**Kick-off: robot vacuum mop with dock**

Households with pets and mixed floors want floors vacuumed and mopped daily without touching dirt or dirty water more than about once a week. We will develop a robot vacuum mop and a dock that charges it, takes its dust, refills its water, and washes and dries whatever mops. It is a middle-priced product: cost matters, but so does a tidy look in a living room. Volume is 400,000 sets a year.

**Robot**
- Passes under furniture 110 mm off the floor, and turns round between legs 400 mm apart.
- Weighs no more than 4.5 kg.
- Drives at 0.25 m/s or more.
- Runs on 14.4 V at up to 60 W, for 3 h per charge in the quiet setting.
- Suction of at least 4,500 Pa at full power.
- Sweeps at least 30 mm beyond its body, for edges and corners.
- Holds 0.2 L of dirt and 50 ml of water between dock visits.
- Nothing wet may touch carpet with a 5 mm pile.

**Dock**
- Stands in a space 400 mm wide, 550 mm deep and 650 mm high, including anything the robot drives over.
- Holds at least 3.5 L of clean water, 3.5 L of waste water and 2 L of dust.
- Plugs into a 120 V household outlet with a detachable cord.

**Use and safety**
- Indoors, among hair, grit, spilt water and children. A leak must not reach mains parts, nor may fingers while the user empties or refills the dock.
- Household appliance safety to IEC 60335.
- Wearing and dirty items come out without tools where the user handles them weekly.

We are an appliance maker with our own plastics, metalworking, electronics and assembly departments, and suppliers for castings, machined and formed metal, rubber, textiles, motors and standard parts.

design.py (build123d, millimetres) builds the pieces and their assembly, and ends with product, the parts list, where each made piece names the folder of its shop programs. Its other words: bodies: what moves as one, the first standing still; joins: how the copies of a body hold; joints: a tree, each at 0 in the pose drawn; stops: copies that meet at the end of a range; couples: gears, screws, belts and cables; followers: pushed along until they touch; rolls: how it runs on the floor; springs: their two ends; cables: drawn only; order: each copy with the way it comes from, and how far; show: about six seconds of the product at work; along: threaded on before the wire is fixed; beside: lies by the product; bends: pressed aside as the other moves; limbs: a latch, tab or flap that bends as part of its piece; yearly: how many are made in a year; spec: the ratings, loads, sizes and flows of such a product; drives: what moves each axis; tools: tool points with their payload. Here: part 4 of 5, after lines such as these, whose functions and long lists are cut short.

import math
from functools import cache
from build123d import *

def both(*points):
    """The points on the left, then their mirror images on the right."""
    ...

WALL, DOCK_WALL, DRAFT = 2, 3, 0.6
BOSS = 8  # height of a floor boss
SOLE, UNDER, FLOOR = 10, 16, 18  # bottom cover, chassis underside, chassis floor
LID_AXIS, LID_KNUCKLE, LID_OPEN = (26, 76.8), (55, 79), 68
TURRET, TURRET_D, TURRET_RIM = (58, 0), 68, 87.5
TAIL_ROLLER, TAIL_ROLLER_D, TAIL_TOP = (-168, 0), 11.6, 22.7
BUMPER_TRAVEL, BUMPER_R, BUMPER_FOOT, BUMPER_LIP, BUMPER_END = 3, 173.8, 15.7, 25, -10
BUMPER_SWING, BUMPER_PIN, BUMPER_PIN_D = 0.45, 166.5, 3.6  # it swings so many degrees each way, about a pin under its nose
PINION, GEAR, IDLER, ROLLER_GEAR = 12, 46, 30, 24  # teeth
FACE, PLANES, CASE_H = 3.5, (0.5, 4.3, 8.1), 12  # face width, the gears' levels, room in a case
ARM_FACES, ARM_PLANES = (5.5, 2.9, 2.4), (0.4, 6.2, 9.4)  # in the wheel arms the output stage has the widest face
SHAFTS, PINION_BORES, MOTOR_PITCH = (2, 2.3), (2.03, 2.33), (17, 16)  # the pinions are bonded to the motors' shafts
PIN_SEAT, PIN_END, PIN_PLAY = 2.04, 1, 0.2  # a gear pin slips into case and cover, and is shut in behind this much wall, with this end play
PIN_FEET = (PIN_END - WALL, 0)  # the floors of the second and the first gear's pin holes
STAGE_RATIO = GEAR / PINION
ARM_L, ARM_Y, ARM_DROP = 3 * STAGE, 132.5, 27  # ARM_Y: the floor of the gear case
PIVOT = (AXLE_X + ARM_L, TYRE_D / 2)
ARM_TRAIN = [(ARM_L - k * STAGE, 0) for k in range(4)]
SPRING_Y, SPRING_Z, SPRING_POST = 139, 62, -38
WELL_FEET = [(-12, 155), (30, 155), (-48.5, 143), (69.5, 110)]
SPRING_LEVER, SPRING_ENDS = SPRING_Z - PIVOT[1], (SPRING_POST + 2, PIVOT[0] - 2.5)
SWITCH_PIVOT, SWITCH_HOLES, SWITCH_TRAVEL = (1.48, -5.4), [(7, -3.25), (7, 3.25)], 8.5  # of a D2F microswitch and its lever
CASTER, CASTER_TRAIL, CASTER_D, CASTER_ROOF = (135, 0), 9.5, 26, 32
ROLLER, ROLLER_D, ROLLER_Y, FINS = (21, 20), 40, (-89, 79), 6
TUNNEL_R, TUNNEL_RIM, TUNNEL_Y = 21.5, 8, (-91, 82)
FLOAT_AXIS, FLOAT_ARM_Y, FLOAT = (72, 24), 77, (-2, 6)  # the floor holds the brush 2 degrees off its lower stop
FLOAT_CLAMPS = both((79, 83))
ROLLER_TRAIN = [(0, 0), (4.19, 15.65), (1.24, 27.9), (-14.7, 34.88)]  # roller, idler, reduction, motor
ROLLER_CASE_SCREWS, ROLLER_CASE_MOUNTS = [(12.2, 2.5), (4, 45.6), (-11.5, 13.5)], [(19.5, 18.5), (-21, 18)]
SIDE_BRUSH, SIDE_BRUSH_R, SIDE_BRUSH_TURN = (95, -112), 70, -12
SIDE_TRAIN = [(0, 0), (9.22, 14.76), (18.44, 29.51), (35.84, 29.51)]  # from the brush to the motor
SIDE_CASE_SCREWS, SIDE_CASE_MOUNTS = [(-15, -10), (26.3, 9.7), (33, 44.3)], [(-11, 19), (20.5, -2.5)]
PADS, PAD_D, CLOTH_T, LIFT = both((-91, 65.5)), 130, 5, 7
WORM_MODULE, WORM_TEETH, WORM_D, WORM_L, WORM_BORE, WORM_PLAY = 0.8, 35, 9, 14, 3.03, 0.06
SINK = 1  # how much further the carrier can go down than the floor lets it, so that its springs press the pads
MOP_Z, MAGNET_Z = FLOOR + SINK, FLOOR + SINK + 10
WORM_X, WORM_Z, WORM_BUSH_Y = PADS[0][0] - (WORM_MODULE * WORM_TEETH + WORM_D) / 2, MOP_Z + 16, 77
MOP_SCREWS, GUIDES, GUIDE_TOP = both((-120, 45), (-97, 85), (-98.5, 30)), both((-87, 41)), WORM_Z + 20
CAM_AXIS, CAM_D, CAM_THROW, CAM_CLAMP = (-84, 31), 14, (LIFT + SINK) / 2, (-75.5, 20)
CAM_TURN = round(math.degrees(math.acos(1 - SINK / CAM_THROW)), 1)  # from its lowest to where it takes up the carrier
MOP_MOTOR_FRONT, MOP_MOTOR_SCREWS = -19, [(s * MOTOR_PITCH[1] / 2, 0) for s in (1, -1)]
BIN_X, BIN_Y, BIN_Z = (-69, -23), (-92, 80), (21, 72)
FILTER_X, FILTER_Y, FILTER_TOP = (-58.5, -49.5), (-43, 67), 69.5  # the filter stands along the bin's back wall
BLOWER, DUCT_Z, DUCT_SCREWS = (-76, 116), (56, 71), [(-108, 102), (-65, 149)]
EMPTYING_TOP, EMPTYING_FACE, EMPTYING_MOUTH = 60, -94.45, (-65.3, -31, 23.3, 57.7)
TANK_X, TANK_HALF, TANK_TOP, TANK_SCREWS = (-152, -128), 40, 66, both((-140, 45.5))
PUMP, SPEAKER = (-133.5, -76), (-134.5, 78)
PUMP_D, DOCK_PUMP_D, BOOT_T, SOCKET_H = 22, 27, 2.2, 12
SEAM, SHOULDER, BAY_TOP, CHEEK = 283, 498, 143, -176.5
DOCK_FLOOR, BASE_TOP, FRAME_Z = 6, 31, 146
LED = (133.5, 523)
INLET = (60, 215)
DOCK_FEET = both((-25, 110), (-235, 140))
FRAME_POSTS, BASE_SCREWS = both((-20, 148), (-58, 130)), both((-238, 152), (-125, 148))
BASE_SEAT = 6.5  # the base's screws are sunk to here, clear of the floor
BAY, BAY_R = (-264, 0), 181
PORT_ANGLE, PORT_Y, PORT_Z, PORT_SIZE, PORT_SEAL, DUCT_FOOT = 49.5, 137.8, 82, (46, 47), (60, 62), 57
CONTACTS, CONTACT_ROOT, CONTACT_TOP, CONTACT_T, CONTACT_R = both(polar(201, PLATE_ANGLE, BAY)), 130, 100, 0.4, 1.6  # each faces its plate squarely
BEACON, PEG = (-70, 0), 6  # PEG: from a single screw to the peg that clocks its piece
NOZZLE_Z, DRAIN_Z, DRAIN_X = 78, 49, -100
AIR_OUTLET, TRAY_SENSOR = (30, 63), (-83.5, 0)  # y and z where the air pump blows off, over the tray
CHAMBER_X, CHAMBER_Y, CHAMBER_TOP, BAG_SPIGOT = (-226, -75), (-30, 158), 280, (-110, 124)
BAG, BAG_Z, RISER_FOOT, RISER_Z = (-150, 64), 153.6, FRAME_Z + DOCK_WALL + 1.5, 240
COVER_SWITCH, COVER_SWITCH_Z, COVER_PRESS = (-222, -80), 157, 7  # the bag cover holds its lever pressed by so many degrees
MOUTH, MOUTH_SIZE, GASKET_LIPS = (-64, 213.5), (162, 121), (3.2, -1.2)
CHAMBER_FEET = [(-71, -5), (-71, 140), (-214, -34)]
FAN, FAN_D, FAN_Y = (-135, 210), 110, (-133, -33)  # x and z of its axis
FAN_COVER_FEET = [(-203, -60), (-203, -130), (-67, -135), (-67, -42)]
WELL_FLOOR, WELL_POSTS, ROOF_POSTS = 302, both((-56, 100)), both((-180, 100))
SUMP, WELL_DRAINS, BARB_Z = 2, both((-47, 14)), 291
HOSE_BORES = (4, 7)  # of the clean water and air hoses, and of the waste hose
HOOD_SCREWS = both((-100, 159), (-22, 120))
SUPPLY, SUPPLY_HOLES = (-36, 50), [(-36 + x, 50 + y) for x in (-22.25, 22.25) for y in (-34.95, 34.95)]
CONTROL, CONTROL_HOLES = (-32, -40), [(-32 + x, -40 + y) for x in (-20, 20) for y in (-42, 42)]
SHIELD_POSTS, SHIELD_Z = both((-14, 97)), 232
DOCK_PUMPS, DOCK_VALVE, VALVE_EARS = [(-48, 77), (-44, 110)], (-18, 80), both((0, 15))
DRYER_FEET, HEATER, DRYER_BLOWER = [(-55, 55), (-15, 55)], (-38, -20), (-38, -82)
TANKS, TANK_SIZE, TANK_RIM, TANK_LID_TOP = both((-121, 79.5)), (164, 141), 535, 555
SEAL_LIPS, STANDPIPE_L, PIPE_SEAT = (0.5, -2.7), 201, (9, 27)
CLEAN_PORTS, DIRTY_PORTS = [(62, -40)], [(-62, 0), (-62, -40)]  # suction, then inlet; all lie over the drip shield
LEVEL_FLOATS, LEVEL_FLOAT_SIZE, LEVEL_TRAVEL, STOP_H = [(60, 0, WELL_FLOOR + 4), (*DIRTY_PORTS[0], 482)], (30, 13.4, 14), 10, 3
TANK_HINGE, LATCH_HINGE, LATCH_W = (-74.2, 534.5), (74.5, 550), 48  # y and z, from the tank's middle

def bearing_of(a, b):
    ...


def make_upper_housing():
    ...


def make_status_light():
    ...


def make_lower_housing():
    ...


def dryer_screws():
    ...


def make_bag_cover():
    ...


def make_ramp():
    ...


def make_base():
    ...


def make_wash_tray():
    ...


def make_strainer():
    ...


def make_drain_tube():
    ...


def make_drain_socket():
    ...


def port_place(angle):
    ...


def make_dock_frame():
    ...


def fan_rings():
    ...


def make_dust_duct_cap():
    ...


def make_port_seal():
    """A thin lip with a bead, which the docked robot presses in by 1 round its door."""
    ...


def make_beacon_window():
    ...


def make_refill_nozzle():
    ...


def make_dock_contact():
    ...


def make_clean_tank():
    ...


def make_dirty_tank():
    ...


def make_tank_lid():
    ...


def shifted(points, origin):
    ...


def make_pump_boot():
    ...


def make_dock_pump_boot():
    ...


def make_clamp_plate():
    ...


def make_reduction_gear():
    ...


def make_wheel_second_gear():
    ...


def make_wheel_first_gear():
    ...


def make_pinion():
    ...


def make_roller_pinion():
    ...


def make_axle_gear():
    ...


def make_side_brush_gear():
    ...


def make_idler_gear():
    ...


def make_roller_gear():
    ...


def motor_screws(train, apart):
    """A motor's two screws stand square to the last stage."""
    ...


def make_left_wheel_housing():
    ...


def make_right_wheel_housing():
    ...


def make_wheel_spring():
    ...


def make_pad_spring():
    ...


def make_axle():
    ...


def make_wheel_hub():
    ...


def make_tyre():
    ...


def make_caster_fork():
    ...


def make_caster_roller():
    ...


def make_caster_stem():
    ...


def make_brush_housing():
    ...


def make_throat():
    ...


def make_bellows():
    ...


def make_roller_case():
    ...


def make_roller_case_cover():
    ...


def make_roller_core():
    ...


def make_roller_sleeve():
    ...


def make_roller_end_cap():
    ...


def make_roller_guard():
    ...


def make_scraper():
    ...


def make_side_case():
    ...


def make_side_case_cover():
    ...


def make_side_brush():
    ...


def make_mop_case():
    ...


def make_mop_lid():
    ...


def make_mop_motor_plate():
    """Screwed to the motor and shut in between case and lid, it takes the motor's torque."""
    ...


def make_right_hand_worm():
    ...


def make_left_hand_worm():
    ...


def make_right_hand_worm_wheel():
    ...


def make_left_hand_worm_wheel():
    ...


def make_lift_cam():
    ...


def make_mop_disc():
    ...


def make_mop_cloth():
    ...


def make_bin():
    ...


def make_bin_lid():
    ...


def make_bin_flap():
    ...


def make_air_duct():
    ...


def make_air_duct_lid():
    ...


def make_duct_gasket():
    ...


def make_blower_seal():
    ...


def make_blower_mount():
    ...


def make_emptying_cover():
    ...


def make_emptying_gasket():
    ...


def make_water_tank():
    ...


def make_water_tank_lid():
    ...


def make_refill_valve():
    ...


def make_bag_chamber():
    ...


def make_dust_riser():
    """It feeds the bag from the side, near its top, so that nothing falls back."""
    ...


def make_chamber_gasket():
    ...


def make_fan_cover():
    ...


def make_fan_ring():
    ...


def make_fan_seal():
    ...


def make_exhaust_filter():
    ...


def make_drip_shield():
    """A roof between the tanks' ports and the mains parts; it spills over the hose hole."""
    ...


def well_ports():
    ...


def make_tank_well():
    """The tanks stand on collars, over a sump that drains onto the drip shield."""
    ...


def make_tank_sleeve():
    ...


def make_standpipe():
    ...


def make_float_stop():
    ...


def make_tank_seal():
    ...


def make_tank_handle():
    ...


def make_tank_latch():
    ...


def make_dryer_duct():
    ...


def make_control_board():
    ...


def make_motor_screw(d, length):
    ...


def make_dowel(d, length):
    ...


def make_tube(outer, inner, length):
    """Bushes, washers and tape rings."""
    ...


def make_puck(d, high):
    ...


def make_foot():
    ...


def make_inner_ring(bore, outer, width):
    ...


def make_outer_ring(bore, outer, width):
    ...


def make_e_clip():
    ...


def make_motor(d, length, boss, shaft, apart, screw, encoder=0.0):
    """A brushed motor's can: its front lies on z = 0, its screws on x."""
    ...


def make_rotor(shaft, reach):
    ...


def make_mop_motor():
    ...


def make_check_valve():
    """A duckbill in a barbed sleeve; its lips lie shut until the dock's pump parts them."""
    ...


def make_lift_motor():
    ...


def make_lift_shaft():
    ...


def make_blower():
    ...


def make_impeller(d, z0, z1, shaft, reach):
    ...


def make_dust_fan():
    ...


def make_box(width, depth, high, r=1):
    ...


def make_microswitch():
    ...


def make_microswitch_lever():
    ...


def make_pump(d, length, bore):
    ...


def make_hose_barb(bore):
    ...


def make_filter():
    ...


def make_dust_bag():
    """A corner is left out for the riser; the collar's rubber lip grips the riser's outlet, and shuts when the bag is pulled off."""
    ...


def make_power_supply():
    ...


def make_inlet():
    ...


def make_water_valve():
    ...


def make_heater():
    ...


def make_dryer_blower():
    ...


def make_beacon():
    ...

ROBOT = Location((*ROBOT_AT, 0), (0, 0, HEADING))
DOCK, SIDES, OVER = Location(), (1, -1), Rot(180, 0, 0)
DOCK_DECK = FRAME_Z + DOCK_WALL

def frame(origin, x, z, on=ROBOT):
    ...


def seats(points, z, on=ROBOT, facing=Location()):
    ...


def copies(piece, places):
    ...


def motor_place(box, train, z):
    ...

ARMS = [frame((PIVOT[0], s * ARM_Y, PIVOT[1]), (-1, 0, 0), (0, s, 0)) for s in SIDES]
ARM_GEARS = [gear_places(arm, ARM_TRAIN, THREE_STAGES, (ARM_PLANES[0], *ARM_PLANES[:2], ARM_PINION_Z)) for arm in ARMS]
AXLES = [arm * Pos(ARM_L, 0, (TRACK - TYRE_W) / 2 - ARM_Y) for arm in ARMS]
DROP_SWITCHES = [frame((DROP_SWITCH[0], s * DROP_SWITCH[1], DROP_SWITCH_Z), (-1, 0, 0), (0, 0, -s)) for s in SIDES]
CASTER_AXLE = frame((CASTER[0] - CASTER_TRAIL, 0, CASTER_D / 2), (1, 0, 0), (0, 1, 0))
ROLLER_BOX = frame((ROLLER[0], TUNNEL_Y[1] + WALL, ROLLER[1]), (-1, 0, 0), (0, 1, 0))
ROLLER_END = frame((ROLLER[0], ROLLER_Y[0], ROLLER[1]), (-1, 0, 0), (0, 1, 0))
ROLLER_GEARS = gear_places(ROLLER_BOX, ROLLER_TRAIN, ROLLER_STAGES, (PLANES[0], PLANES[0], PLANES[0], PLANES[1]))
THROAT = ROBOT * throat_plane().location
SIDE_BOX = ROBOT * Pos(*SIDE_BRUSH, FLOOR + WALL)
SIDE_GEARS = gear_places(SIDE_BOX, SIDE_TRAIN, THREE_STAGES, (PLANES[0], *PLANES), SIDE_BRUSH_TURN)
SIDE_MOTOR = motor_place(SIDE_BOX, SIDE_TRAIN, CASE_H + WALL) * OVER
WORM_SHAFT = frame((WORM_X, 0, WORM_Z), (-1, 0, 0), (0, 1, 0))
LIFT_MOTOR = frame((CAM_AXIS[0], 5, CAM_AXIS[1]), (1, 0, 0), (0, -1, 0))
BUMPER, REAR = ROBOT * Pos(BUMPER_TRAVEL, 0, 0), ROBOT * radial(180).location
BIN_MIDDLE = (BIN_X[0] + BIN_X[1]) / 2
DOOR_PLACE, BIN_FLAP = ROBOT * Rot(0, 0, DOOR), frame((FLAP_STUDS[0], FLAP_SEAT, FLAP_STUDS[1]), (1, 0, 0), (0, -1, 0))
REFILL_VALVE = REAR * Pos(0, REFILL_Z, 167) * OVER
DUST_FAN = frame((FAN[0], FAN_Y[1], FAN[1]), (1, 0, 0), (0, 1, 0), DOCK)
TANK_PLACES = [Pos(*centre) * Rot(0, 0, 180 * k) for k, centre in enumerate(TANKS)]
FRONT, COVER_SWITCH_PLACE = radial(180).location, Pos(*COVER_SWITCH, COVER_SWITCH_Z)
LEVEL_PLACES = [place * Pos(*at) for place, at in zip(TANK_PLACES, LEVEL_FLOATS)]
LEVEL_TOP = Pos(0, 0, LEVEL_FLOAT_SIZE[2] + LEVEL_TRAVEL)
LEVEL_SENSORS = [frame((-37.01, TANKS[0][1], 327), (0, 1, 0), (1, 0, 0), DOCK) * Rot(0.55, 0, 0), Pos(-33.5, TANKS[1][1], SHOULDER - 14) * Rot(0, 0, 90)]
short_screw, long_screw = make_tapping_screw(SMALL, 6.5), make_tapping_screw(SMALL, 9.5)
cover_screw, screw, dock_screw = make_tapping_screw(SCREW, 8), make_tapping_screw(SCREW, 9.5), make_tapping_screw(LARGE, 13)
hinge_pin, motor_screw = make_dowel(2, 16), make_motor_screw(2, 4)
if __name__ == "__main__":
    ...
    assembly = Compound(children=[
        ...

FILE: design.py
        *copies(make_pinion(), [gears[3] for gears in (*ARM_GEARS, SIDE_GEARS)]),  # Pinion
        *copies(make_wheel_second_gear(), [gears[1] for gears in ARM_GEARS]),  # Wheel second gear
        *copies(make_wheel_first_gear(), [gears[2] for gears in ARM_GEARS]),  # Wheel first gear
        *copies(make_reduction_gear(), [*SIDE_GEARS[1:3], ROLLER_GEARS[2]]),  # Reduction gear
        *copies(make_dowel(2, 14 - PIN_PLAY), [box * Pos(*centre, foot + PIN_PLAY / 2) for box, gears in zip((*ARMS, SIDE_BOX), (ARM_TRAIN, ARM_TRAIN, SIDE_TRAIN)) for centre, foot in zip(gears[1:3], PIN_FEET)]),  # Gear pin
        *copies(make_axle_gear(), [gears[0] for gears in ARM_GEARS]),  # Axle gear
        *copies(make_axle(), AXLES),  # Axle
        *copies(make_inner_ring(5, 11, 5), [axle * Pos(0, 0, 10) for axle in AXLES]),  # Axle bearing inner
        *copies(make_outer_ring(5, 11, 5), [axle * Pos(0, 0, 10) for axle in AXLES]),  # Axle bearing outer
        *copies(make_tube(8, 5.03, 5), [arm * Pos(ARM_L, 0, ARM_PLANES[2]) for arm in ARMS] + seats(PADS, WORM_Z + 3)),  # Bush
        *copies(make_wheel_hub(), AXLES),  # Wheel hub
        *copies(make_tyre(), AXLES),  # Tyre
        ROBOT * make_left_wheel_housing(),  # Left wheel housing-1
        ROBOT * make_right_wheel_housing(),  # Right wheel housing-1
        *copies(screw, seats(both(*WELL_FEET), FLOOR + BOSS + WALL)),  # Housing screw
        *copies(make_wheel_spring(), [frame((SPRING_ENDS[0], s * SPRING_Y, SPRING_Z), (0, 1, 0), (1, 0, 0)) for s in SIDES]),  # Wheel spring
        *copies(make_microswitch(), DROP_SWITCHES),  # Drop switch
        *copies(make_microswitch_lever(), DROP_SWITCHES),  # Drop switch lever
        ROBOT * Pos(*CASTER) * make_caster_fork(),  # Caster fork-1
        ROBOT * Pos(*CASTER, 27) * make_caster_stem(),  # Caster stem-1
        ROBOT * Pos(*CASTER, CASTER_ROOF + 10.12) * make_e_clip(),  # Caster clip-1
        CASTER_AXLE * make_caster_roller(),  # Caster roller-1
        CASTER_AXLE * Pos(0, 0, -16) * make_dowel(3, 32),  # Caster pin-1

        ROBOT * make_brush_housing(),  # Brush housing-1
        THROAT * make_throat(),  # Throat-1
        THROAT * make_bellows(),  # Bellows-1
        *copies(make_clamp_plate(), seats(FLOAT_CLAMPS, FLOAT_AXIS[1] + 2.1) + seats([CAM_CLAMP], CAM_AXIS[1] + 6)),  # Clamp plate
        *copies(short_screw, seats(FLOAT_CLAMPS, FLOAT_AXIS[1] + 2.1 + WALL) + seats([CAM_CLAMP], CAM_AXIS[1] + 6 + WALL)),  # Clamp screw
        ROLLER_BOX * make_roller_case(),  # Roller case-1
        ROLLER_BOX * Pos(0, 0, PLANES[2] + 0.2) * make_roller_case_cover(),  # Roller case cover-1
        *copies(short_screw, seats(ROLLER_CASE_SCREWS, PLANES[2] + 0.2 + WALL, ROLLER_BOX) + seats(ROLLER_CASE_MOUNTS, 0, ROLLER_BOX)),  # Roller case screw
        motor_place(ROLLER_BOX, ROLLER_TRAIN, -WALL) * make_motor(27.7, 37.8, 10, SHAFTS[1], MOTOR_PITCH[1], 2.5),  # Roller motor-1
        motor_place(ROLLER_BOX, ROLLER_TRAIN, -WALL) * make_rotor(SHAFTS[1], WALL + PLANES[1] + FACE),  # Roller rotor-1
        *copies(make_motor_screw(2.5, 5), seats(motor_screws(ROLLER_TRAIN, MOTOR_PITCH[1]), 0, ROLLER_BOX)),  # Roller motor screw
        ROLLER_GEARS[3] * make_roller_pinion(),  # Roller pinion-1
        ROLLER_BOX * Pos(*ROLLER_TRAIN[2], PIN_FEET[0] + PIN_PLAY / 2) * make_dowel(2, 12 - PIN_PLAY),  # Roller gear pin-1
        ROLLER_GEARS[1] * make_idler_gear(),  # Idler gear-1
        ROLLER_GEARS[0] * make_roller_gear(),  # Roller gear-1
        ROLLER_BOX * Pos(0, 0, -4) * make_inner_ring(12, 18, 4),  # Drive bearing inner-1
        ROLLER_BOX * Pos(0, 0, -4) * make_outer_ring(12, 18, 4),  # Drive bearing outer-1
        ROLLER_END * make_roller_core(),  # Roller core-1
        ROLLER_END * make_roller_sleeve(),  # Roller sleeve-1
        ROLLER_END * make_roller_end_cap(),  # Roller end cap-1
        ROLLER_END * make_inner_ring(10, 19, 5),  # Roller bearing inner-1
        ROLLER_END * make_outer_ring(10, 19, 5),  # Roller bearing outer-1
        ROBOT * make_roller_guard(),  # Roller guard-1
        frame((ROLLER[0] - 15.2, ROLLER_Y[1] - 1, TUNNEL_RIM - 4), (1, 0, 0), (0, -1, 0)) * make_scraper(),  # Scraper-1
        SIDE_BOX * make_side_case(),  # Side case-1
        SIDE_BOX * Pos(0, 0, CASE_H) * make_side_case_cover(),  # Side case cover-1
        *copies(short_screw, seats(SIDE_CASE_SCREWS, CASE_H + WALL, SIDE_BOX)),  # Side case screw
        *copies(screw, seats(SIDE_CASE_MOUNTS, CASE_H + WALL, SIDE_BOX)),  # Side mount screw
        SIDE_MOTOR * make_motor(24.4, 18, 6.4, SHAFTS[0], MOTOR_PITCH[0], 2),  # Side motor-1
        SIDE_MOTOR * make_rotor(SHAFTS[0], CASE_H + WALL - PLANES[2]),  # Side rotor-1
        SIDE_GEARS[0] * make_side_brush_gear(),  # Side brush gear-1
        ROBOT * Pos(*SIDE_BRUSH) * Rot(0, 0, SIDE_BRUSH_TURN) * make_side_brush(),  # Side brush-1
        ROBOT * Pos(*SIDE_BRUSH, 6.5) * OVER * short_screw,  # Brush screw-1

        ROBOT * make_mop_case(),  # Mop case-1
        ROBOT * make_mop_lid(),  # Mop lid-1
        *copies(short_screw, seats(MOP_SCREWS, WORM_Z + WALL)),  # Mop screw
        WORM_SHAFT * make_mop_motor(),  # Mop motor-1
        WORM_SHAFT * Pos(0, 0, MOP_MOTOR_FRONT - WALL) * make_mop_motor_plate(),  # Mop motor plate-1
        *copies(make_motor_screw(2.5, 5), seats(MOP_MOTOR_SCREWS, MOP_MOTOR_FRONT - WALL, WORM_SHAFT, OVER)),  # Mop motor screw
        WORM_SHAFT * Pos(0, 0, -80) * make_dowel(3, 160),  # Mop rotor-1
        *copies(make_tube(6, 3.03, 4), [WORM_SHAFT * Pos(0, 0, s * WORM_BUSH_Y - 2) for s in SIDES]),  # Worm bush
        WORM_SHAFT * Pos(0, 0, PADS[0][1]) * make_right_hand_worm(),  # Right hand worm-1
        WORM_SHAFT * Pos(0, 0, PADS[1][1]) * make_left_hand_worm(),  # Left hand worm-1
        ROBOT * Pos(*PADS[0]) * make_right_hand_worm_wheel(),  # Right hand worm wheel-1
        ROBOT * Pos(*PADS[1]) * make_left_hand_worm_wheel(),  # Left hand worm wheel-1
        *copies(make_inner_ring(12, 21, 5), seats(PADS, MOP_Z + WALL)),  # Pad bearing inner
        *copies(make_outer_ring(12, 21, 5), seats(PADS, MOP_Z + WALL)),  # Pad bearing outer
        *copies(make_puck(6, 3), seats(PADS, MAGNET_Z)),  # Magnet
        *copies(make_mop_disc(), seats(PADS, 0)),  # Mop disc
        *copies(short_screw, seats(PADS, MAGNET_Z - 1.8)),  # Keeper screw
        *copies(make_tube(PAD_D - 8, 100, 0.8), seats(PADS, CLOTH_T)),  # Hook tape
        *copies(make_mop_cloth(), seats(PADS, 0)),  # Mop cloth
        *copies(make_pad_spring(), seats(GUIDES, WORM_Z)),  # Pad spring
        *copies(make_tube(12, 4.3, 1), seats(GUIDES, GUIDE_TOP)),  # Guide washer
        *copies(screw, seats(GUIDES, GUIDE_TOP + 1)),  # Guide screw
        LIFT_MOTOR * make_lift_motor(),  # Lift motor-1
        LIFT_MOTOR * Rot(0, 0, CAM_TURN) * make_lift_shaft(),  # Lift shaft-1
        LIFT_MOTOR * Pos(0, 0, 4) * Rot(0, 0, CAM_TURN) * make_lift_cam(),  # Lift cam-1
        ROBOT * make_water_tank(),  # Water tank-1
        ROBOT * make_water_tank_lid(),  # Water tank lid-1
        *copies(screw, seats(TANK_SCREWS, TANK_TOP)),  # Tank screw
        REFILL_VALVE * make_refill_valve(),  # Refill valve-1
        REFILL_VALVE * Pos(0, 0, 12) * make_check_valve(),  # Check valve-1
        ROBOT * Pos(*PUMP, FLOOR) * make_pump_boot(),  # Pump boot-1
        ROBOT * Pos(*PUMP, FLOOR) * make_pump(PUMP_D, 36, 3),  # Water pump-1

        ROBOT * make_bin(),  # Bin-1
        ROBOT * make_bin_lid(),  # Bin lid-1
        ROBOT * Pos(sum(FILTER_X) / 2, sum(FILTER_Y) / 2, BIN_Z[0] + WALL) * Rot(0, 0, 90) * make_filter(),  # Filter-1
        BIN_FLAP * make_bin_flap(),  # Bin flap-1
        ROBOT * make_air_duct(),  # Air duct-1
        ROBOT * make_air_duct_lid(),  # Air duct lid-1
        *copies(screw, seats(DUCT_SCREWS, DUCT_Z[1])),  # Duct screw
        frame((BIN_MIDDLE, BIN_Y[1] + 2.05, 64), (1, 0, 0), (0, -1, 0)) * make_duct_gasket(),  # Duct gasket-1
        ROBOT * Pos(*BLOWER, DUCT_Z[0] - 3) * make_blower_seal(),  # Blower seal-1
        ROBOT * Pos(*BLOWER) * make_blower(),  # Blower-1
        ROBOT * Pos(*BLOWER) * make_impeller(50, 36, 50, 3, 25.05),  # Blower impeller-1
        ROBOT * Pos(*BLOWER, FLOOR) * make_blower_mount(),  # Blower mount-1
        ROBOT * make_emptying_cover(),  # Emptying cover-1
        frame((sum(EMPTYING_MOUTH[:2]) / 2, EMPTYING_FACE - 0.22, sum(EMPTYING_MOUTH[2:]) / 2), (1, 0, 0), (0, 1, 0)) * Rot(0.55, 0, 0) * make_emptying_gasket(),  # Emptying gasket-1

        DOCK * make_lower_housing(),  # Lower housing-1
        *copies(make_foot(), seats(DOCK_FEET, DOCK_FLOOR - DOCK_WALL, DOCK)),  # Foot
        DOCK * make_base(),  # Base-1
        *copies(dock_screw, seats(BASE_SCREWS, BASE_SEAT, DOCK, OVER)),  # Base screw
        DOCK * make_ramp(),  # Ramp-1
        DOCK * make_wash_tray(),  # Wash tray-1
        DOCK * make_strainer(),  # Strainer-1
        Pos(*TRAY_SENSOR, DOCK_FLOOR) * make_box(5, 20, 20),  # Tray sensor-1
        Pos(*DOCK_PUMPS[0], DOCK_FLOOR) * make_pump(DOCK_PUMP_D, 60, HOSE_BORES[0]),  # Clean water pump-1
        Pos(*DOCK_PUMPS[1], DOCK_FLOOR) * make_pump(DOCK_PUMP_D, 60, HOSE_BORES[0]),  # Air pump-1
        *copies(make_dock_pump_boot(), seats(DOCK_PUMPS, DOCK_FLOOR, DOCK)),  # Dock pump boot
        Pos(*DOCK_VALVE, DOCK_FLOOR + BOSS) * make_water_valve(),  # Water valve-1
        *copies(screw, seats(shifted(VALVE_EARS, DOCK_VALVE), DOCK_FLOOR + BOSS + WALL, DOCK)),  # Valve screw
        Pos(*HEATER, DOCK_FLOOR + BOSS) * make_heater(),  # Heater-1
        Pos(*DRYER_BLOWER, DOCK_FLOOR + BOSS) * make_dryer_blower(),  # Dryer blower-1
        DOCK * make_dryer_duct(),  # Dryer duct-1
        *copies(screw, seats(dryer_screws() + DRYER_FEET, DOCK_FLOOR + BOSS + WALL, DOCK)),  # Dryer screw
        DOCK * make_dock_frame(),  # Dock frame-1
        *copies(dock_screw, seats(FRAME_POSTS, DOCK_DECK, DOCK)),  # Frame screw
        DOCK * make_dust_duct_cap(),  # Dust duct cap-1
        *copies(make_port_seal(), [port_place(s * PORT_ANGLE) for s in SIDES]),  # Port seal
        DOCK * make_beacon_window(),  # Beacon window-1
        Pos(*BEACON, CONTACT_TOP) * make_beacon(),  # Beacon-1
        FRONT * Pos(0, NOZZLE_Z, 82.3) * make_refill_nozzle(),  # Refill nozzle-1
        DOCK * make_drain_tube(),  # Drain tube-1
        frame((-79.8, 0, DRAIN_Z), (0, 1, 0), (1, 0, 0), DOCK) * make_drain_socket(),  # Drain socket-1
        *copies(make_dock_contact(), [Pos(*c, CONTACT_ROOT) * Rot(0, 0, bearing_of(BAY, c)) for c in CONTACTS]),  # Dock contact
        *copies(short_screw, seats(CONTACTS, CONTACT_ROOT - CONTACT_T, DOCK, OVER) + seats([BEACON], CONTACT_TOP - WALL, DOCK, OVER)),  # Contact screw
        DOCK * make_bag_chamber(),  # Bag chamber-1
        FRONT * Pos(*MOUTH, 225.38) * Rot(-0.55, 0, 0) * make_chamber_gasket(),  # Chamber gasket-1
        DOCK * make_dust_riser(),  # Dust riser-1
        Pos(*BAG, BAG_Z) * make_dust_bag(),  # Dust bag-1
        COVER_SWITCH_PLACE * make_microswitch(),  # Cover switch-1
        COVER_SWITCH_PLACE * Pos(*SWITCH_PIVOT) * Rot(0, 0, -COVER_PRESS) * Pos(*SWITCH_PIVOT).inverse() * make_microswitch_lever(),  # Cover switch lever-1
        DOCK * make_bag_cover(),  # Bag cover-1
        DUST_FAN * make_dust_fan(),  # Dust fan-1
        DUST_FAN * make_impeller(96, -20, -5, 8, -39.95),  # Dust fan impeller-1
        *copies(make_fan_ring(), [DUST_FAN * Pos(0, 0, y - FAN_Y[1]) for y in fan_rings()]),  # Fan ring
        DUST_FAN * make_fan_seal(),  # Fan seal-1
        DOCK * make_fan_cover(),  # Fan cover-1
        frame((FAN[0] + 63.42, -100, FAN[1]), (0, 1, 0), (1, 0, 0), DOCK) * Rot(-0.55, 0, 0) * make_exhaust_filter(),  # Exhaust filter-1
        Pos(*SUPPLY, DOCK_DECK + BOSS) * make_power_supply(),  # Power supply-1
        Pos(*CONTROL, DOCK_DECK + BOSS) * make_control_board(),  # Control board-1
        *copies(screw, seats(CHAMBER_FEET + FAN_COVER_FEET, DOCK_DECK + BOSS + WALL, DOCK) + seats(SUPPLY_HOLES + CONTROL_HOLES, DOCK_DECK + BOSS + 1.6, DOCK)),  # Deck screw
        DOCK * make_drip_shield(),  # Drip shield-1
        *copies(screw, seats(SHIELD_POSTS, SHIELD_Z + WALL, DOCK)),  # Shield screw
        frame((-0.56, *INLET), (0, 1, 0), (1, 0, 0), DOCK) * make_inlet(),  # Mains inlet-1
        DOCK * make_tank_well(),  # Tank well-1
        *copies(make_tank_sleeve(), seats(well_ports(), WELL_FLOOR, DOCK)),  # Tank sleeve
        *copies(make_hose_barb(HOSE_BORES[0]), seats(well_ports()[:2], BARB_Z, DOCK)),  # Hose barb
        Pos(*well_ports()[2], BARB_Z) * make_hose_barb(HOSE_BORES[1]),  # Waste barb-1
        *copies(make_box(16, 8, 4), LEVEL_SENSORS),  # Level sensor
        *copies(dock_screw, seats(WELL_POSTS + ROOF_POSTS, WELL_FLOOR - 6.5, DOCK)),  # Well screw
        DOCK * make_upper_housing(),  # Upper housing-1
        *copies(dock_screw, seats(HOOD_SCREWS, SHOULDER - 14 - DOCK_WALL, DOCK, OVER)),  # Hood screw
        FRONT * Pos(-LED[0], LED[1], 231.9) * make_status_light(),  # Status light-1
        FRONT * Pos(-LED[0], LED[1], 227.4) * make_box(6, 16, 3),  # Status lamp-1
        TANK_PLACES[0] * make_clean_tank(),  # Clean tank-1
        TANK_PLACES[0] * Pos(*CLEAN_PORTS[0], WELL_FLOOR) * make_tube(12, 9, 18),  # Tank valve-1
        TANK_PLACES[1] * make_dirty_tank(),  # Dirty tank-1
        *copies(make_standpipe(), seats(DIRTY_PORTS, WELL_FLOOR + PIPE_SEAT[0], TANK_PLACES[1])),  # Standpipe
        *copies(make_tube(*LEVEL_FLOAT_SIZE), LEVEL_PLACES),  # Level float
        *copies(make_float_stop(), [*(place * LEVEL_TOP for place in LEVEL_PLACES), LEVEL_PLACES[1] * Pos(0, 0, -STOP_H)]),  # Float stop
        *copies(make_tank_lid(), TANK_PLACES),  # Tank lid
        *copies(make_tank_seal(), [place * Pos(0, 0, TANK_RIM - 1) for place in TANK_PLACES]),  # Tank seal
        *copies(make_tank_handle(), TANK_PLACES),  # Tank handle
        *copies(make_tank_latch(), TANK_PLACES),  # Tank latch
        *copies(hinge_pin, [frame((s * 41, *TANK_HINGE), (0, 1, 0), (s, 0, 0), place) for place in TANK_PLACES for s in SIDES]),  # Hinge pin
        *copies(make_dowel(2, 12), [frame((s * 16, *LATCH_HINGE), (0, 1, 0), (s, 0, 0), place) for place in TANK_PLACES for s in SIDES]),  # Latch pin
    ])


# ---------------------------------------------------------------- the product


def made(material, finish, *names, **words):
    return {name: {"folder": name.lower().replace(" ", "_"), "material": material, "finish": finish, **words} for name in names}


def standard(size, *names):
    return {name: {"bought": size} for name in names}


def unit(bought, finish, material, words=None, **grams):
    """A bought unit; each keyword is one of its pieces, with its grams."""
    return {name.replace("_", " "): {"bought": bought, "finish": finish, "material": material, "grams": g, **(words if words and not k else {})} for k, (name, g) in enumerate(grams.items())}


def tapped(apart, d, pitch, face=0, depth=-4):
    return {"threads": [{"male": False, "d": d, "pitch": pitch, "from": [s * apart / 2, 0, face], "to": [s * apart / 2, 0, face + depth]} for s in SIDES]}


def of(name, first, last=None):
    return [f"{name}-{k}" for k in range(first, (last or first) + 1)]


def one(*names, k=1):
    return [f"{name}-{k}" for name in names]


def spot(x, y, z, on=ROBOT):
    return [round(v, 3) for v in (on * Pos(x, y, z)).position]


def way(x, y, z, on=ROBOT):
    return [round(v, 6) for v in (on * Pos(x, y, z)).position - on.position]


def hinge(name, on, place, **words):
    """A hinge about the z of a place; it moves the body of the same name."""
    return {"name": name, "type": "hinge", "on": on, "moves": name, "at": spot(0, 0, 0, place), "axis": way(0, 0, 1, place), **words}


def slide(name, at, axis, travel, **words):
    return {"name": name, "type": "slide", "on": "chassis", "moves": name, "at": at, "axis": axis, "range": travel, **words}


def joined(how, host, *guests):
    return [[guest, host, how] for guest in guests]


def put(names, towards, travel=0):
    return {"put": names, "from": towards, **({"travel": travel} if travel else {})}


def stack(towards, travel, *steps):
    """Steps that all come from one side."""
    return [put([step] if isinstance(step, str) else step, towards, travel) for step in steps]


def group(name, first, *steps):
    return {"group": name, "steps": [{"put": [first] if isinstance(first, str) else first}, *steps]}


def train(name, gears, between):
    """Three stages, from the output back to the motor."""
    bodies = [name, f"{name} second gear", f"{name} first gear", f"{name} rotor"]
    return [{"follows": b, "drive": a, "ratio": -STAGE_RATIO, "between": [pinion, wheel]} for a, b, wheel, pinion in zip(bodies, bodies[1:], gears, between)]


ABOVE, BELOW, FORE, AFT, LEFT, RIGHT = [0, 0, 1], [0, 0, -1], way(1, 0, 0), way(-1, 0, 0), way(0, 1, 0), way(0, -1, 0)
WHITE, BLACK, GREY, PALE = "white plastic", "black plastic", "#55585c plastic", "#b9bcc0 plastic"
HANDS, WATERS = ((1, "left", LEFT, RIGHT), (2, "right", RIGHT, LEFT)), ((1, "clean"), (2, "dirty"))

PIECES = {
    **made("ABS", WHITE, "Keypad", "Upper housing", "Bag cover", "Ramp", "Base",
           "Tank well", "Clean tank", "Tank lid", "Tank handle", "Tank latch", "Float stop", "Dust duct cap", "Dust riser", "Mop disc", "Refill nozzle"),
    **made("ABS V0", WHITE, "Lower housing", "Dock frame", "Bag chamber"),  # they enclose the mains parts
    **made("ABS V0", GREY, "Fan cover", "Dryer duct", "Drip shield"),
    **made("PC-ABS", WHITE, "Upper shell", "Lid", "Turret cap", "Rear panel", "Bumper", "Bumper strip"),
    **made("PC-ABS V0", WHITE, "Chassis", "Bottom cover"),
    **made("PC-ABS", BLACK, "Left wheel housing", "Right wheel housing", "Brush housing", "Throat", "Wheel hub"),
    **made("PA6-GF30", BLACK, "Clamp plate", "Left arm case", "Right arm case", "Arm cover", "Roller case", "Roller case cover", "Side case", "Side case cover", "Mop case", "Mop lid", "Mop motor plate"),
    **made("ABS", BLACK, "Roller core", "Air duct", "Air duct lid", "Emptying cover"),
    **made("ABS", PALE, "Roller guard"),
    **made("ABS", GREY, "Bin lid", "Water tank", "Water tank lid"),
    **made("ABS", "#8d9094 plastic", "Dirty tank", "Wash tray", "Strainer", "Drain tube"),
    **made("PC", BLACK, "Front window", "Wall window", "Rear window", "Beacon window"),
    **made("PC", "clear", "Bin", "Status light"),
    **made("PA6", PALE, "Caster fork"), **made("PA6", BLACK, "Caster roller"),
    **made("acetal (POM)", WHITE, "Reduction gear", "Wheel first gear", "Wheel second gear", "Axle gear", "Side brush gear", "Idler gear", "Roller gear", "Roller end cap", "Lift cam",
           "Right hand worm wheel", "Left hand worm wheel", "Tail roller"),
    **made("TPU", BLACK, "Tyre"),
    **made("TPE", BLACK, "Bellows", "Blower mount", "Pump boot", "Dock pump boot", "Bin flap"),
    **made("TPE", "#d8452a plastic", "Roller sleeve"),
    **made("TPE", WHITE, "Emptying door", "Screw plug"),
    **made("TPU", WHITE, "Side brush"),
    **made("silicone", WHITE, "Refill valve"),
    **made("rubber EPDM", "black rubber", "Scraper", "Fan ring", "Tank sleeve", "Drain socket"), **made("rubber EPDM", "#b9bcc0 rubber", "Port seal"),
    **made("foam", "#303030 foam", "Battery pad", "Duct gasket", "Emptying gasket", "Blower seal", "Chamber gasket", "Fan seal", "Tank seal", "Exhaust filter"),
    **made("felt", "#9a9da1 felt", "Mop cloth"),
    **made("PVC", PALE, "Standpipe"),
    **made("brass C360", "brass", "Pinion", "Roller pinion", "Right hand worm", "Left hand worm"),
    **made("brass C260", "nickel", "Charging plate"),
    **made("phosphor bronze", "nickel", "Dock contact", flexible=True),  # unloaded as drawn; the docked robot presses it in by 3, with 2 N
    **made("stainless spring steel 301", "stainless steel", "Bumper spring", flexible=True),
    **made("spring steel", "steel", "Wheel spring", "Pad spring"),
    **made("stainless steel 304", "stainless steel", "Axle", "Caster stem"),
    **made("FR4", "green plastic", "Main board", "Key board", "Control board"),
    **standard("TAPPING 2.2x6.5", "Key board screw", "Switch screw", "Bumper screw", "Sensor screw", "Arm screw", "Clamp screw", "Roller case screw",
               "Side case screw", "Brush screw", "Mop screw", "Keeper screw", "Contact screw"),
    **standard("TAPPING 2.2x5", "Spring screw"), **standard("TAPPING 2.2x9.5", "Turret screw"),
    **standard("TAPPING 2.9x8", "Cover screw", "Board screw"),
    **standard("TAPPING 2.9x9.5", "Shell screw", "Panel screw", "Lidar screw", "Housing screw", "Side mount screw", "Guide screw", "Tank screw", "Duct screw", "Dryer screw", "Valve screw", "Deck screw", "Shield screw"),
    **standard("TAPPING 3.5x13", "Base screw", "Frame screw", "Well screw", "Hood screw"),
    **standard("ISO7045 M2x4", "Motor screw"), **standard("ISO7045 M2.5x5", "Roller motor screw", "Mop motor screw"),  # with a patch of thread lock
    **unit("needle roller DIN 5402, 2 x 13.8", "steel", "bearing steel 100Cr6", Gear_pin=0.34),
    **unit("needle roller DIN 5402, 2 x 11.8", "steel", "bearing steel 100Cr6", Roller_gear_pin=0.29),
    **unit("stainless pin 2 x 16, knurled at its seat", "stainless steel", "stainless steel 304", Hinge_pin=0.4),
    **unit("stainless pin 2 x 12, knurled at its seat", "stainless steel", "stainless steel 304", Latch_pin=0.3),
    **unit("stainless pin 3 x 32, knurled at both ends", "stainless steel", "stainless steel 304", Caster_pin=1.8),
    **standard("BEARING 685", "Axle bearing inner", "Axle bearing outer"), **standard("BEARING 6800", "Roller bearing inner", "Roller bearing outer"),
    **standard("BEARING 6801", "Pad bearing inner", "Pad bearing outer"),  # all three sizes are bought sealed (2RS)
    **unit("sealed ball bearing 6701-2RS, 12 x 18 x 4", "steel", "bearing steel 100Cr6", Drive_bearing_inner=1.3, Drive_bearing_outer=1.8),
    **standard("DIN6799 3.2", "Caster clip"), **standard("MAGNET 6x3", "Magnet"), **standard("FOOT 10x3", "Foot"),
    **unit("sintered bronze bush 5 x 8 x 5", "bronze", "sintered bronze", Bush=1),
    **unit("sintered bronze bush 3 x 6 x 4", "bronze", "sintered bronze", Worm_bush=0.6),
    **unit("large washer ISO7093 M4, 12 x 1", "zinc steel", "steel", Guide_washer=0.8),
    **unit("hook tape ring 122 x 100, self-adhesive", GREY, "PA6", Hook_tape=2),
    **unit("DC motor 370, 14.4 V 4 W, 4600 rpm, with Hall encoder", "zinc steel", "steel", tapped(MOTOR_PITCH[0], 2, 0.4), Wheel_motor=57, Wheel_rotor=0.5),
    **unit("DC motor 385, 14.4 V 15 W, 9500 rpm", "zinc steel", "steel", tapped(MOTOR_PITCH[1], 2.5, 0.45), Roller_motor=79, Roller_rotor=0.5),
    **unit("DC motor 310, 14.4 V 1.5 W, 9000 rpm", "zinc steel", "steel", tapped(MOTOR_PITCH[0], 2, 0.4), Side_motor=24, Side_rotor=0.3),
    **unit("DC motor 385 with two shaft ends, 14.4 V 12 W, 7000 rpm", "zinc steel", "steel", tapped(MOTOR_PITCH[1], 2.5, 0.45, MOP_MOTOR_FRONT, 4), Mop_motor=79, Mop_rotor=9),
    **unit("gear motor N20, 12 V 0.6 W, 1:298, with encoder", "zinc steel", "steel", Lift_motor=12, Lift_shaft=0.6),
    **unit("lidar module with its motor, 5 V 2 W", BLACK, "ABS", Lidar_base=105, Lidar_head=45),
    **unit("brushless motor with suction blower, 14.4 V 55 W", BLACK, "PBT", Blower=142, Blower_impeller=8),
    **unit("diaphragm water pump, 12 V 1.5 W", PALE, "PP", Water_pump=32),
    **unit("lithium-ion battery pack 14.4 V 5.2 Ah, 8 x 18650, with protection board and thermistor", "#2f5fa8 plastic", "steel", Battery=410),
    **unit("pleated washable filter E11 with a rubber rim, 110 x 46.5 x 9", WHITE, "PP", Filter=20),
    **unit("infrared cliff sensor, 3.3 V", BLACK, "ABS", Cliff_sensor=4),
    **unit("ultrasonic carpet sensor, 3.3 V", BLACK, "ABS", Carpet_sensor=5),
    **unit("structured-light obstacle sensor, 3.3 V", BLACK, "ABS", Obstacle_sensor=20),
    **unit("infrared wall sensor, 3.3 V", BLACK, "ABS", Wall_sensor=4),
    **unit("infrared receiver and sender for the dock, 3.3 V", BLACK, "ABS", Dock_transceiver=5),
    **unit("slotted optical sensor, 3.3 V", BLACK, "ABS", Bumper_switch=2),
    **unit("slotted optical sensor with a screw ear, 3.3 V", BLACK, "ABS", Lift_sensor=1.5),
    **unit("duckbill check valve 5 mm, silicone", WHITE, "silicone", Check_valve=0.2),
    **unit("microswitch D2F with lever, 30 V 0.1 A", BLACK, "PBT", Drop_switch=0.6, Drop_switch_lever=0.1),
    **unit("speaker 28 mm, 8 ohm 1 W", BLACK, "steel", Speaker=8),
    **unit("vacuum motor with fan, 120 V 800 W, with thermal fuse", "zinc steel", "steel", Dust_fan=1040, Dust_fan_impeller=60),
    **unit("dust bag 2.7 L with self-closing card collar", WHITE, "fabric", Dust_bag=30),

    **unit("open-frame power supply 2 x 3 in, 120 V to 20 V 100 W", "green plastic", "FR4", Power_supply=150),
    **unit("appliance inlet IEC 60320 C18, 10 A, snap-in", BLACK, "PA6", Mains_inlet=6),
    **unit("diaphragm water pump, 20 V 5 W", PALE, "PP", Clean_water_pump=70),
    **unit("diaphragm air pump, 20 V 6 W", PALE, "PP", Air_pump=70),
    **unit("solenoid water valve, 20 V 2 W", BLACK, "PBT", Water_valve=30),
    **unit("PTC air heater 20 V 45 W with thermostat and thermal fuse", "aluminium", "aluminium", Heater=30),
    **unit("radial fan 50 mm, 20 V 2 W", BLACK, "PBT", Dryer_blower=25),
    **unit("infrared beacon module, 3.3 V", BLACK, "ABS", Beacon=10),
    **unit("LED module, 3.3 V 0.03 W", WHITE, "PC", Status_lamp=1),
    **unit("self-closing tank valve 12 mm", PALE, "ABS", Tank_valve=3),
    **unit("ring float with magnet, 30 x 13.4 x 14", WHITE, "PP", Level_float=5),
    **unit("Hall sensor module, 3.3 V", BLACK, "ABS", Level_sensor=1),
    **unit("capacitive water sensor, potted, 3.3 V", BLACK, "PBT", Tray_sensor=4),
    **unit("barbed hose connector 4 mm", WHITE, "ABS", Hose_barb=0.5), **unit("barbed hose connector 7 mm", WHITE, "ABS", Waste_barb=0.7),
    **unit("microswitch D2F with lever, 30 V 1 A", BLACK, "PBT", Cover_switch=0.6, Cover_switch_lever=0.1),
}

BODIES = {
    "chassis": ["Chassis-1"],
    "bumper": one("Bumper", "Bumper strip", "Front window", "Wall window") + of("Bumper screw", 1, 8),
    "lid": ["Lid-1", *of("Hinge pin", 1, 2)],
    "bin": one("Bin", "Bin lid", "Filter", "Bin flap"),
    "lidar": ["Lidar head-1"], "blower": ["Blower impeller-1"],
    "caster": one("Caster fork", "Caster stem", "Caster clip", "Caster pin"), "caster roller": ["Caster roller-1"], "tail roller": ["Tail roller-1"],
    "brush float": one("Brush housing", "Throat", "Roller case", "Roller case cover", "Roller motor", "Roller gear pin", "Roller end cap", "Roller bearing inner", "Drive bearing outer", "Roller guard", "Scraper")
    + of("Roller case screw", 1, 5) + of("Roller motor screw", 1, 2),
    "roller": one("Roller core", "Roller sleeve", "Roller bearing outer", "Roller gear", "Drive bearing inner"),
    "roller idler": ["Idler gear-1"], "roller first gear": ["Reduction gear-3"], "roller rotor": one("Roller rotor", "Roller pinion"),
    "side brush": one("Side brush gear", "Side brush", "Brush screw"),
    "side brush second gear": ["Reduction gear-1"], "side brush first gear": ["Reduction gear-2"], "side brush rotor": ["Side rotor-1", "Pinion-3"],
    "pad lift": one("Mop case", "Mop lid", "Mop motor", "Mop motor plate") + of("Mop screw", 1, 6) + of("Mop motor screw", 1, 2) + of("Worm bush", 1, 2) + of("Bush", 3, 4) + of("Pad bearing outer", 1, 2),
    "mop rotor": one("Mop rotor", "Right hand worm", "Left hand worm"),
    "lift cam": one("Lift shaft", "Lift cam"),
    "dust fan": ["Dust fan impeller-1"], "bag cover": ["Bag cover-1"],
    "cover switch": ["Cover switch lever-1"],
    "clean tank": one("Clean tank", "Tank valve", "Float stop"), "dirty tank": ["Dirty tank-1", *of("Standpipe", 1, 2), *of("Float stop", 2, 3)],
}
JOINTS = [
    {"name": "bumper", "type": "turn-slide", "on": "chassis", "moves": "bumper", "at": spot(BUMPER_PIN, 0, FLOOR, BUMPER), "axis": FORE, "about": ABOVE,
     "range": {"slide": [-BUMPER_TRAVEL, 0], "turn": [-BUMPER_SWING, BUMPER_SWING]}, "after": {"bumper.slide": -BUMPER_TRAVEL / 2}},  # a glancing hit swings it, and trips that side's switch alone
    hinge("lid", "chassis", frame((LID_AXIS[0], 0, LID_AXIS[1]), (1, 0, 0), (0, 1, 0)), range=[0, LID_OPEN], holds_by="hand"),
    slide("bin", spot(BIN_MIDDLE, 0, BIN_Z[0]), ABOVE, [0, 60], comes_out=True, holds_by="hand", after={"lid": LID_OPEN}),
    hinge("lidar", "chassis", ROBOT * Pos(*TURRET, 75)), hinge("blower", "chassis", ROBOT * Pos(*BLOWER, 35)),
    hinge("caster", "chassis", ROBOT * Pos(*CASTER, CASTER_ROOF)), hinge("caster roller", "caster", CASTER_AXLE), hinge("tail roller", "chassis", ROBOT * Pos(*TAIL_ROLLER, FLOOR)),
    hinge("brush float", "chassis", frame((FLOAT_AXIS[0], 0, FLOAT_AXIS[1]), (1, 0, 0), (0, 1, 0)), range=list(FLOAT), lifted=True, holds_by="load"),
    *(hinge(name, "brush float", place) for name, place in zip(("roller", "roller idler", "roller first gear", "roller rotor"), ROLLER_GEARS)),
    *(hinge("side brush" + name, "chassis", place) for name, place in zip(("", " second gear", " first gear", " rotor"), SIDE_GEARS)),
    slide("pad lift", spot(*GUIDES[0], WORM_Z), ABOVE, [-SINK, LIFT], lifted=True),
    hinge("mop rotor", "pad lift", WORM_SHAFT), hinge("lift cam", "chassis", LIFT_MOTOR, range=[-CAM_TURN, 180 - CAM_TURN], lifted=True),
    hinge("dust fan", "chassis", DUST_FAN * Pos(0, 0, -30)),
    slide("bag cover", [CHAMBER_X[0], 64, 213], [-1, 0, 0], [0, 80], comes_out=True, holds_by=one("Chamber gasket", "Bag cover")),
    hinge("cover switch", "chassis", COVER_SWITCH_PLACE * Pos(*SWITCH_PIVOT), range=[COVER_PRESS - SWITCH_TRAVEL, COVER_PRESS]),
]
JOINS = [
    *joined("press", "Lid-1", *of("Hinge pin", 1, 2)),
    ["Emptying door-1", "Upper shell-1", "snap"], ["Keypad-1", "Upper shell-1", "glue"],  # the keypad at its bridge
    *joined("glue", "Bumper-1", "Front window-1", "Wall window-1"),
    *joined("glue", "Rear panel-1", "Rear window-1", "Dock transceiver-1", *of("Charging plate", 1, 2)),
    *joined("press", "Chassis-1", "Pump boot-1", "Blower mount-1"), ["Water pump-1", "Pump boot-1", "press"],
    *joined("glue", "Chassis-1", *of("Cliff sensor", 1, 4), "Carpet sensor-1", "Speaker-1", "Emptying cover-1", "Emptying gasket-1", *of("Battery pad", 1, 2)),
    *joined("press", "Caster fork-1", "Caster stem-1", "Caster pin-1"), ["Caster clip-1", "Caster stem-1", "snap"],
    ["Throat-1", "Brush housing-1", "weld"], ["Bellows-1", "Chassis-1", "press"], ["Roller guard-1", "Brush housing-1", "snap"], ["Scraper-1", "Roller guard-1", "glue"],
    ["Roller pinion-1", "Roller rotor-1", "glue"], ["Roller sleeve-1", "Roller core-1", "overmould"],
    ["Roller bearing outer-1", "Roller core-1", "press"], ["Roller bearing inner-1", "Roller end cap-1", "press"],
    ["Drive bearing outer-1", "Roller case-1", "press"], ["Drive bearing inner-1", "Roller gear-1", "press"],
    ["Pinion-3", "Side rotor-1", "glue"],  # pinions and worms: retaining compound
    *joined("glue", "Mop rotor-1", "Right hand worm-1", "Left hand worm-1"), *joined("press", "Mop lid-1", *of("Bush", 3, 4)),
    *joined("press", "Mop case-1", *of("Pad bearing outer", 1, 2)), ["Lift cam-1", "Lift shaft-1", "press"],
    ["Water tank lid-1", "Water tank-1", "weld"], ["Refill valve-1", "Water tank-1", "press"], ["Check valve-1", "Refill valve-1", "press"], ["Screw plug-1", "Bottom cover-1", "press"],
    *joined("snap", "Bin-1", "Bin lid-1", "Bin flap-1"),
    ["Air duct lid-1", "Air duct-1", "weld"], *joined("glue", "Air duct-1", "Duct gasket-1", "Blower seal-1"), ["Blower-1", "Blower mount-1", "press"],
    *joined("glue", "Lower housing-1", *of("Foot", 1, 4), "Tray sensor-1"), *joined("press", "Lower housing-1", *of("Dock pump boot", 1, 2)),
    ["Clean water pump-1", "Dock pump boot-1", "press"], ["Air pump-1", "Dock pump boot-2", "press"], ["Mains inlet-1", "Lower housing-1", "snap"],
    ["Ramp-1", "Base-1", "snap"], ["Wash tray-1", "Base-1", "rests"], ["Strainer-1", "Wash tray-1", "rests"], ["Dust bag-1", "Dust riser-1", "press"],
    *joined("glue", "Dock frame-1", "Dust duct cap-1", "Beacon window-1", *of("Port seal", 1, 2), "Refill nozzle-1", "Drain socket-1", "Dust riser-1", "Cover switch-1"),
    ["Drain tube-1", "Strainer-1", "glue"], ["Drain tube-1", "Drain socket-1", "press"],  # the two unplug together for rinsing
    *joined("press", "Dock frame-1", "Lower housing-1", "Tank well-1", "Beacon-1", *of("Dock contact", 1, 2)),  # pilots and pegs
    ["Bag chamber-1", "Dock frame-1", "glue"],  # a bead of sealant under its rim holds the vacuum
    *joined("clamp", "Fan ring-1", "Dock frame-1", "Fan cover-1"),
    ["Chamber gasket-1", "Bag chamber-1", "glue"], *joined("press", "Dust fan-1", *of("Fan ring", 1, 2)), ["Fan seal-1", "Dust fan-1", "glue"], ["Exhaust filter-1", "Fan cover-1", "glue"],
    ["Status light-1", "Upper housing-1", "glue"], ["Status lamp-1", "Status light-1", "glue"],
    *joined("glue", "Tank well-1", *of("Tank sleeve", 1, 3), *of("Hose barb", 1, 2), "Waste barb-1", *of("Level sensor", 1, 2)),
    *joined("glue", "Clean tank-1", "Tank valve-1", "Float stop-1"), *joined("glue", "Dirty tank-1", *of("Standpipe", 1, 2)), *joined("glue", "Standpipe-1", *of("Float stop", 2, 3)),
]
COUPLES = [
    *train("side brush", ["Side brush gear-1", *of("Reduction gear", 1, 2)], [*of("Reduction gear", 1, 2), "Pinion-3"]),
    {"follows": "roller idler", "drive": "roller", "ratio": -ROLLER_GEAR / IDLER, "between": one("Idler gear", "Roller gear")},
    {"follows": "roller first gear", "drive": "roller idler", "ratio": -IDLER / PINION, "between": ["Reduction gear-3", "Idler gear-1"]},
    {"follows": "roller rotor", "drive": "roller first gear", "ratio": -STAGE_RATIO, "between": ["Roller pinion-1", "Reduction gear-3"]},
    {"follows": "left pad", "drive": "mop rotor", "ratio": 1 / WORM_TEETH, "between": one("Right hand worm wheel", "Right hand worm")},
    {"follows": "right pad", "drive": "mop rotor", "ratio": -1 / WORM_TEETH, "between": one("Left hand worm wheel", "Left hand worm")},
]
STOPS = [
    {"joint": "bumper.slide", "at": 0, "between": one("Bumper", "Chassis")}, {"joint": "bumper.slide", "at": -BUMPER_TRAVEL, "between": one("Bumper", "Chassis")},
    {"joint": "lid", "at": 0, "between": one("Lid", "Upper shell")}, {"joint": "lid", "at": LID_OPEN, "between": one("Lid", "Turret cap")},
    *({"joint": "brush float", "at": angle, "between": one("Brush housing", "Chassis")} for angle in FLOAT),
    {"joint": "pad lift", "at": -SINK, "between": one("Mop case", "Chassis")}, {"joint": "pad lift", "at": LIFT, "between": one("Mop case", "Guide washer")},
    {"joint": "bag cover", "at": 0, "between": one("Bag cover", "Bag chamber")},
    {"joint": "clean float", "at": 0, "between": one("Level float", "Clean tank")}, {"joint": "dirty float", "at": 0, "between": ["Level float-2", "Float stop-3"]},
    *({"joint": f"{water} float", "at": LEVEL_TRAVEL, "between": one("Level float", "Float stop", k=k)} for k, water in WATERS),
]
FOLLOWERS = [{"joint": "pad lift", "between": one("Mop lid", "Lift cam"), "toward": -1}, {"joint": "cover switch", "between": one("Cover switch lever", "Bag cover"), "toward": 1}]
SPRINGS = []
DRIVES = [
    {"joint": "roller", "by": one("Roller motor", "Roller rotor"), "rated": 0.07, "peak": 0.15, "speed": 7440},
    {"joint": "side brush", "by": one("Side motor", "Side rotor"), "rated": 0.03, "peak": 0.1, "speed": 960},
    {"joint": "mop rotor", "by": one("Mop motor", "Mop rotor"), "rated": 0.016, "peak": 0.04, "speed": 42000},  # 0.15 N m and 200 rpm at each pad
    {"joint": "lift cam", "by": one("Lift motor", "Lift shaft"), "rated": 0.07, "peak": 0.25, "speed": 180},
    {"joint": "lidar", "by": one("Lidar base", "Lidar head"), "rated": 0.005, "peak": 0.01, "speed": 1800},
    {"joint": "blower", "by": one("Blower", "Blower impeller"), "rated": 0.015, "peak": 0.02, "speed": 180000},
    {"joint": "dust fan", "by": one("Dust fan", "Dust fan impeller"), "rated": 0.15, "peak": 0.4, "speed": 180000},
]
WHEEL_UNITS, PAD_UNITS, TANK_UNITS, WORM_WHEELS = [], [], [], one("Right hand worm wheel", "Left hand worm wheel")

for (k, hand, out, inward), side, gears in zip(HANDS, SIDES, ARM_GEARS):
    arm, wheel, pair = f"{hand} arm", f"{hand} wheel", (2 * k - 1, 2 * k)
    case, housing, screws = f"{hand.title()} arm case-1", f"{hand.title()} wheel housing-1", of("Arm screw", 4 * k - 3, 4 * k)
    second, first, worm_gear = *one("Wheel second gear", "Wheel first gear", k=k), WORM_WHEELS[k - 1]
    BODIES |= {
        arm: [case, *one("Arm cover", "Wheel motor", "Axle bearing outer", "Bush", k=k), *screws, *of("Motor screw", *pair), *of("Gear pin", *pair)],
        wheel: one("Tyre", "Wheel hub", "Axle", "Axle gear", "Axle bearing inner", k=k),
        f"{wheel} second gear": [second], f"{wheel} first gear": [first], f"{wheel} rotor": one("Wheel rotor", "Pinion", k=k),
        f"{hand} drop switch": of("Drop switch lever", k),
        f"{hand} pad": [worm_gear, *one("Pad bearing inner", "Magnet", "Mop disc", "Keeper screw", "Hook tape", "Mop cloth", k=k)],
    }
    JOINTS += [
        hinge(arm, "chassis", frame((PIVOT[0], side * ARM_Y, PIVOT[1]), (1, 0, 0), (0, -1, 0)), range=[0, ARM_DROP], lifted=True),
        *(hinge(wheel + name, arm, place) for name, place in zip(("", " second gear", " first gear", " rotor"), gears)),
        hinge(f"{hand} drop switch", "chassis", DROP_SWITCHES[k - 1] * Pos(*SWITCH_PIVOT), range=[-SWITCH_TRAVEL, 0]),
        hinge(f"{hand} pad", "pad lift", ROBOT * Pos(*PADS[k - 1], MOP_Z + WALL)),
    ]
    JOINS += [
        [f"Axle bearing outer-{k}", case, "press"], [f"Bush-{k}", f"Arm cover-{k}", "press"], [f"Pinion-{k}", f"Wheel rotor-{k}", "glue"],
        *joined("press", f"Axle-{k}", *one("Wheel hub", "Axle gear", "Axle bearing inner", k=k)), [f"Tyre-{k}", f"Wheel hub-{k}", "overmould"], [f"Drop switch-{k}", housing, "glue"],
        [f"Pad bearing inner-{k}", worm_gear, "press"], [f"Magnet-{k}", worm_gear, "press"], [f"Keeper screw-{k}", f"Magnet-{k}", "magnet"],
        *joined("glue", f"Hook tape-{k}", *one("Mop disc", "Mop cloth", k=k)),  # the cloth clings to the tape's hooks and peels off by hand
    ]
    COUPLES += train(wheel, [f"Axle gear-{k}", second, first], [second, first, f"Pinion-{k}"])
    STOPS += [{"joint": arm, "at": angle, "between": [case, housing]} for angle in (0, ARM_DROP)]
    FOLLOWERS += [{"joint": f"{hand} drop switch", "between": [f"Drop switch lever-{k}", case], "toward": 1}]
    SPRINGS += [
        {"copy": f"Wheel spring-{k}", "from": ["chassis", spot(SPRING_ENDS[0], side * SPRING_Y, SPRING_Z)], "to": [arm, spot(SPRING_ENDS[1], side * SPRING_Y, SPRING_Z)]},
        {"copy": f"Pad spring-{k}", "from": ["pad lift", spot(*GUIDES[k - 1], WORM_Z)], "to": ["chassis", spot(*GUIDES[k - 1], GUIDE_TOP)]},
    ]
    DRIVES += [{"joint": wheel, "by": one("Wheel motor", "Wheel rotor", k=k), "rated": 0.2, "peak": 0.6, "speed": 490}]
    WHEEL_UNITS += [
        group(wheel, f"Wheel hub-{k}", {"put": of("Tyre", k), "in_place": "poured"}, *stack(out, 45, f"Axle-{k}", one("Axle bearing inner", "Axle bearing outer", k=k))),
        group(f"{arm} cover", f"Arm cover-{k}", put(of("Bush", k), out, 10)),
        group(arm, case, *stack(inward, 60, f"@{wheel}", one("Wheel motor", "Wheel rotor", k=k)),
              *stack(out, 25, of("Motor screw", *pair), of("Gear pin", *pair), f"Axle gear-{k}", second, first, f"Pinion-{k}", f"@{arm} cover", screws)),
        put([f"@{arm}"], ABOVE, 90),
        group(f"{wheel} housing", housing, put(one("Drop switch", "Drop switch lever", k=k), BELOW, 60)),
        *stack(ABOVE, 80, f"@{wheel} housing", of("Housing screw", 4 * k - 3, 4 * k), f"Wheel spring-{k}"),
    ]
    PAD_UNITS += [group(f"{hand} pad", f"Mop disc-{k}", put(of("Keeper screw", k), ABOVE, 10), *stack(BELOW, 10, f"Hook tape-{k}", f"Mop cloth-{k}")), put([f"@{hand} pad"], BELOW, 40)]

for (k, water), place in zip(WATERS, TANK_PLACES):
    tank, lid, latch = f"{water} tank", f"{water} lid", f"{water} latch"
    hinge_pins, latch_pins = of("Hinge pin", 2 * k + 1, 2 * k + 2), of("Latch pin", 2 * k - 1, 2 * k)
    BODIES |= {lid: one("Tank lid", "Tank seal", "Tank handle", k=k) + hinge_pins + latch_pins, latch: of("Tank latch", k), f"{water} float": of("Level float", k)}
    JOINTS += [
        slide(tank, spot(0, 0, WELL_FLOOR, place), ABOVE, [0, 270], comes_out=True),
        hinge(lid, tank, frame((0, *TANK_HINGE), (0, 1, 0), (1, 0, 0), place), range=[0, 174], holds_by="hand", after={tank: 270, latch: 40}),
        hinge(latch, lid, frame((0, *LATCH_HINGE), (0, 1, 0), (1, 0, 0), place), range=[0, 90], holds_by=[f"Tank latch-{k}", BODIES[tank][0]], after={tank: 270}),
        slide(f"{water} float", spot(0, 0, 0, LEVEL_PLACES[k - 1]), ABOVE, [0, LEVEL_TRAVEL], on=tank, holds_by="load"),
    ]
    JOINS += [[f"Tank seal-{k}", f"Tank lid-{k}", "glue"], [f"Tank handle-{k}", f"Tank lid-{k}", "weld"], *joined("press", f"Tank lid-{k}", *hinge_pins, *latch_pins)]
    ends = [way(s, 0, 0, place) for s in SIDES]
    fittings = [put(["Tank valve-1"], BELOW, 30)] if water == "clean" else stack(ABOVE, 240, of("Standpipe", 1, 2), "Float stop-3")
    TANK_UNITS += [
        group(lid, f"Tank lid-{k}", put(of("Tank seal", k), BELOW, 10), put(of("Tank handle", k), ABOVE, 10)),
        group(tank, BODIES[tank][0], *fittings, *stack(ABOVE, 240, f"Level float-{k}", f"Float stop-{k}"), put([f"@{lid}"], ABOVE, 15), {"put": of("Tank latch", k), "path": [[0, 0, -0.6], way(0, 15, 0, place)]},
              *(put(pins, end, 85) for *pins, end in zip(hinge_pins, latch_pins, ends))),
        put([f"@{tank}"], ABOVE, 270),
    ]

ROBOT_ORDER = [
    {"put": ["Chassis-1"]},
    group("caster", "Caster fork-1", *stack(BELOW, 45, "Caster stem-1", "Caster roller-1"), put(["Caster pin-1"], LEFT, 45)),
    put(["@caster"], BELOW, 50), {"put": ["Caster clip-1"], "path": [way(-7, 0, 0), [0, 0, 40]]},
    *stack(ABOVE, 70, of("Cliff sensor", 1, 4), one("Carpet sensor", "Speaker", "Pump boot", "Blower mount", "Tail roller"), "Water pump-1"),
    *stack(FORE, 15, "Bumper spring-1", "Spring screw-1"),
    group("roller", "Roller core-1", {"put": ["Roller sleeve-1"], "in_place": "poured"}, *stack(RIGHT, 15, one("Roller bearing inner", "Roller bearing outer"), "Roller end cap-1")),
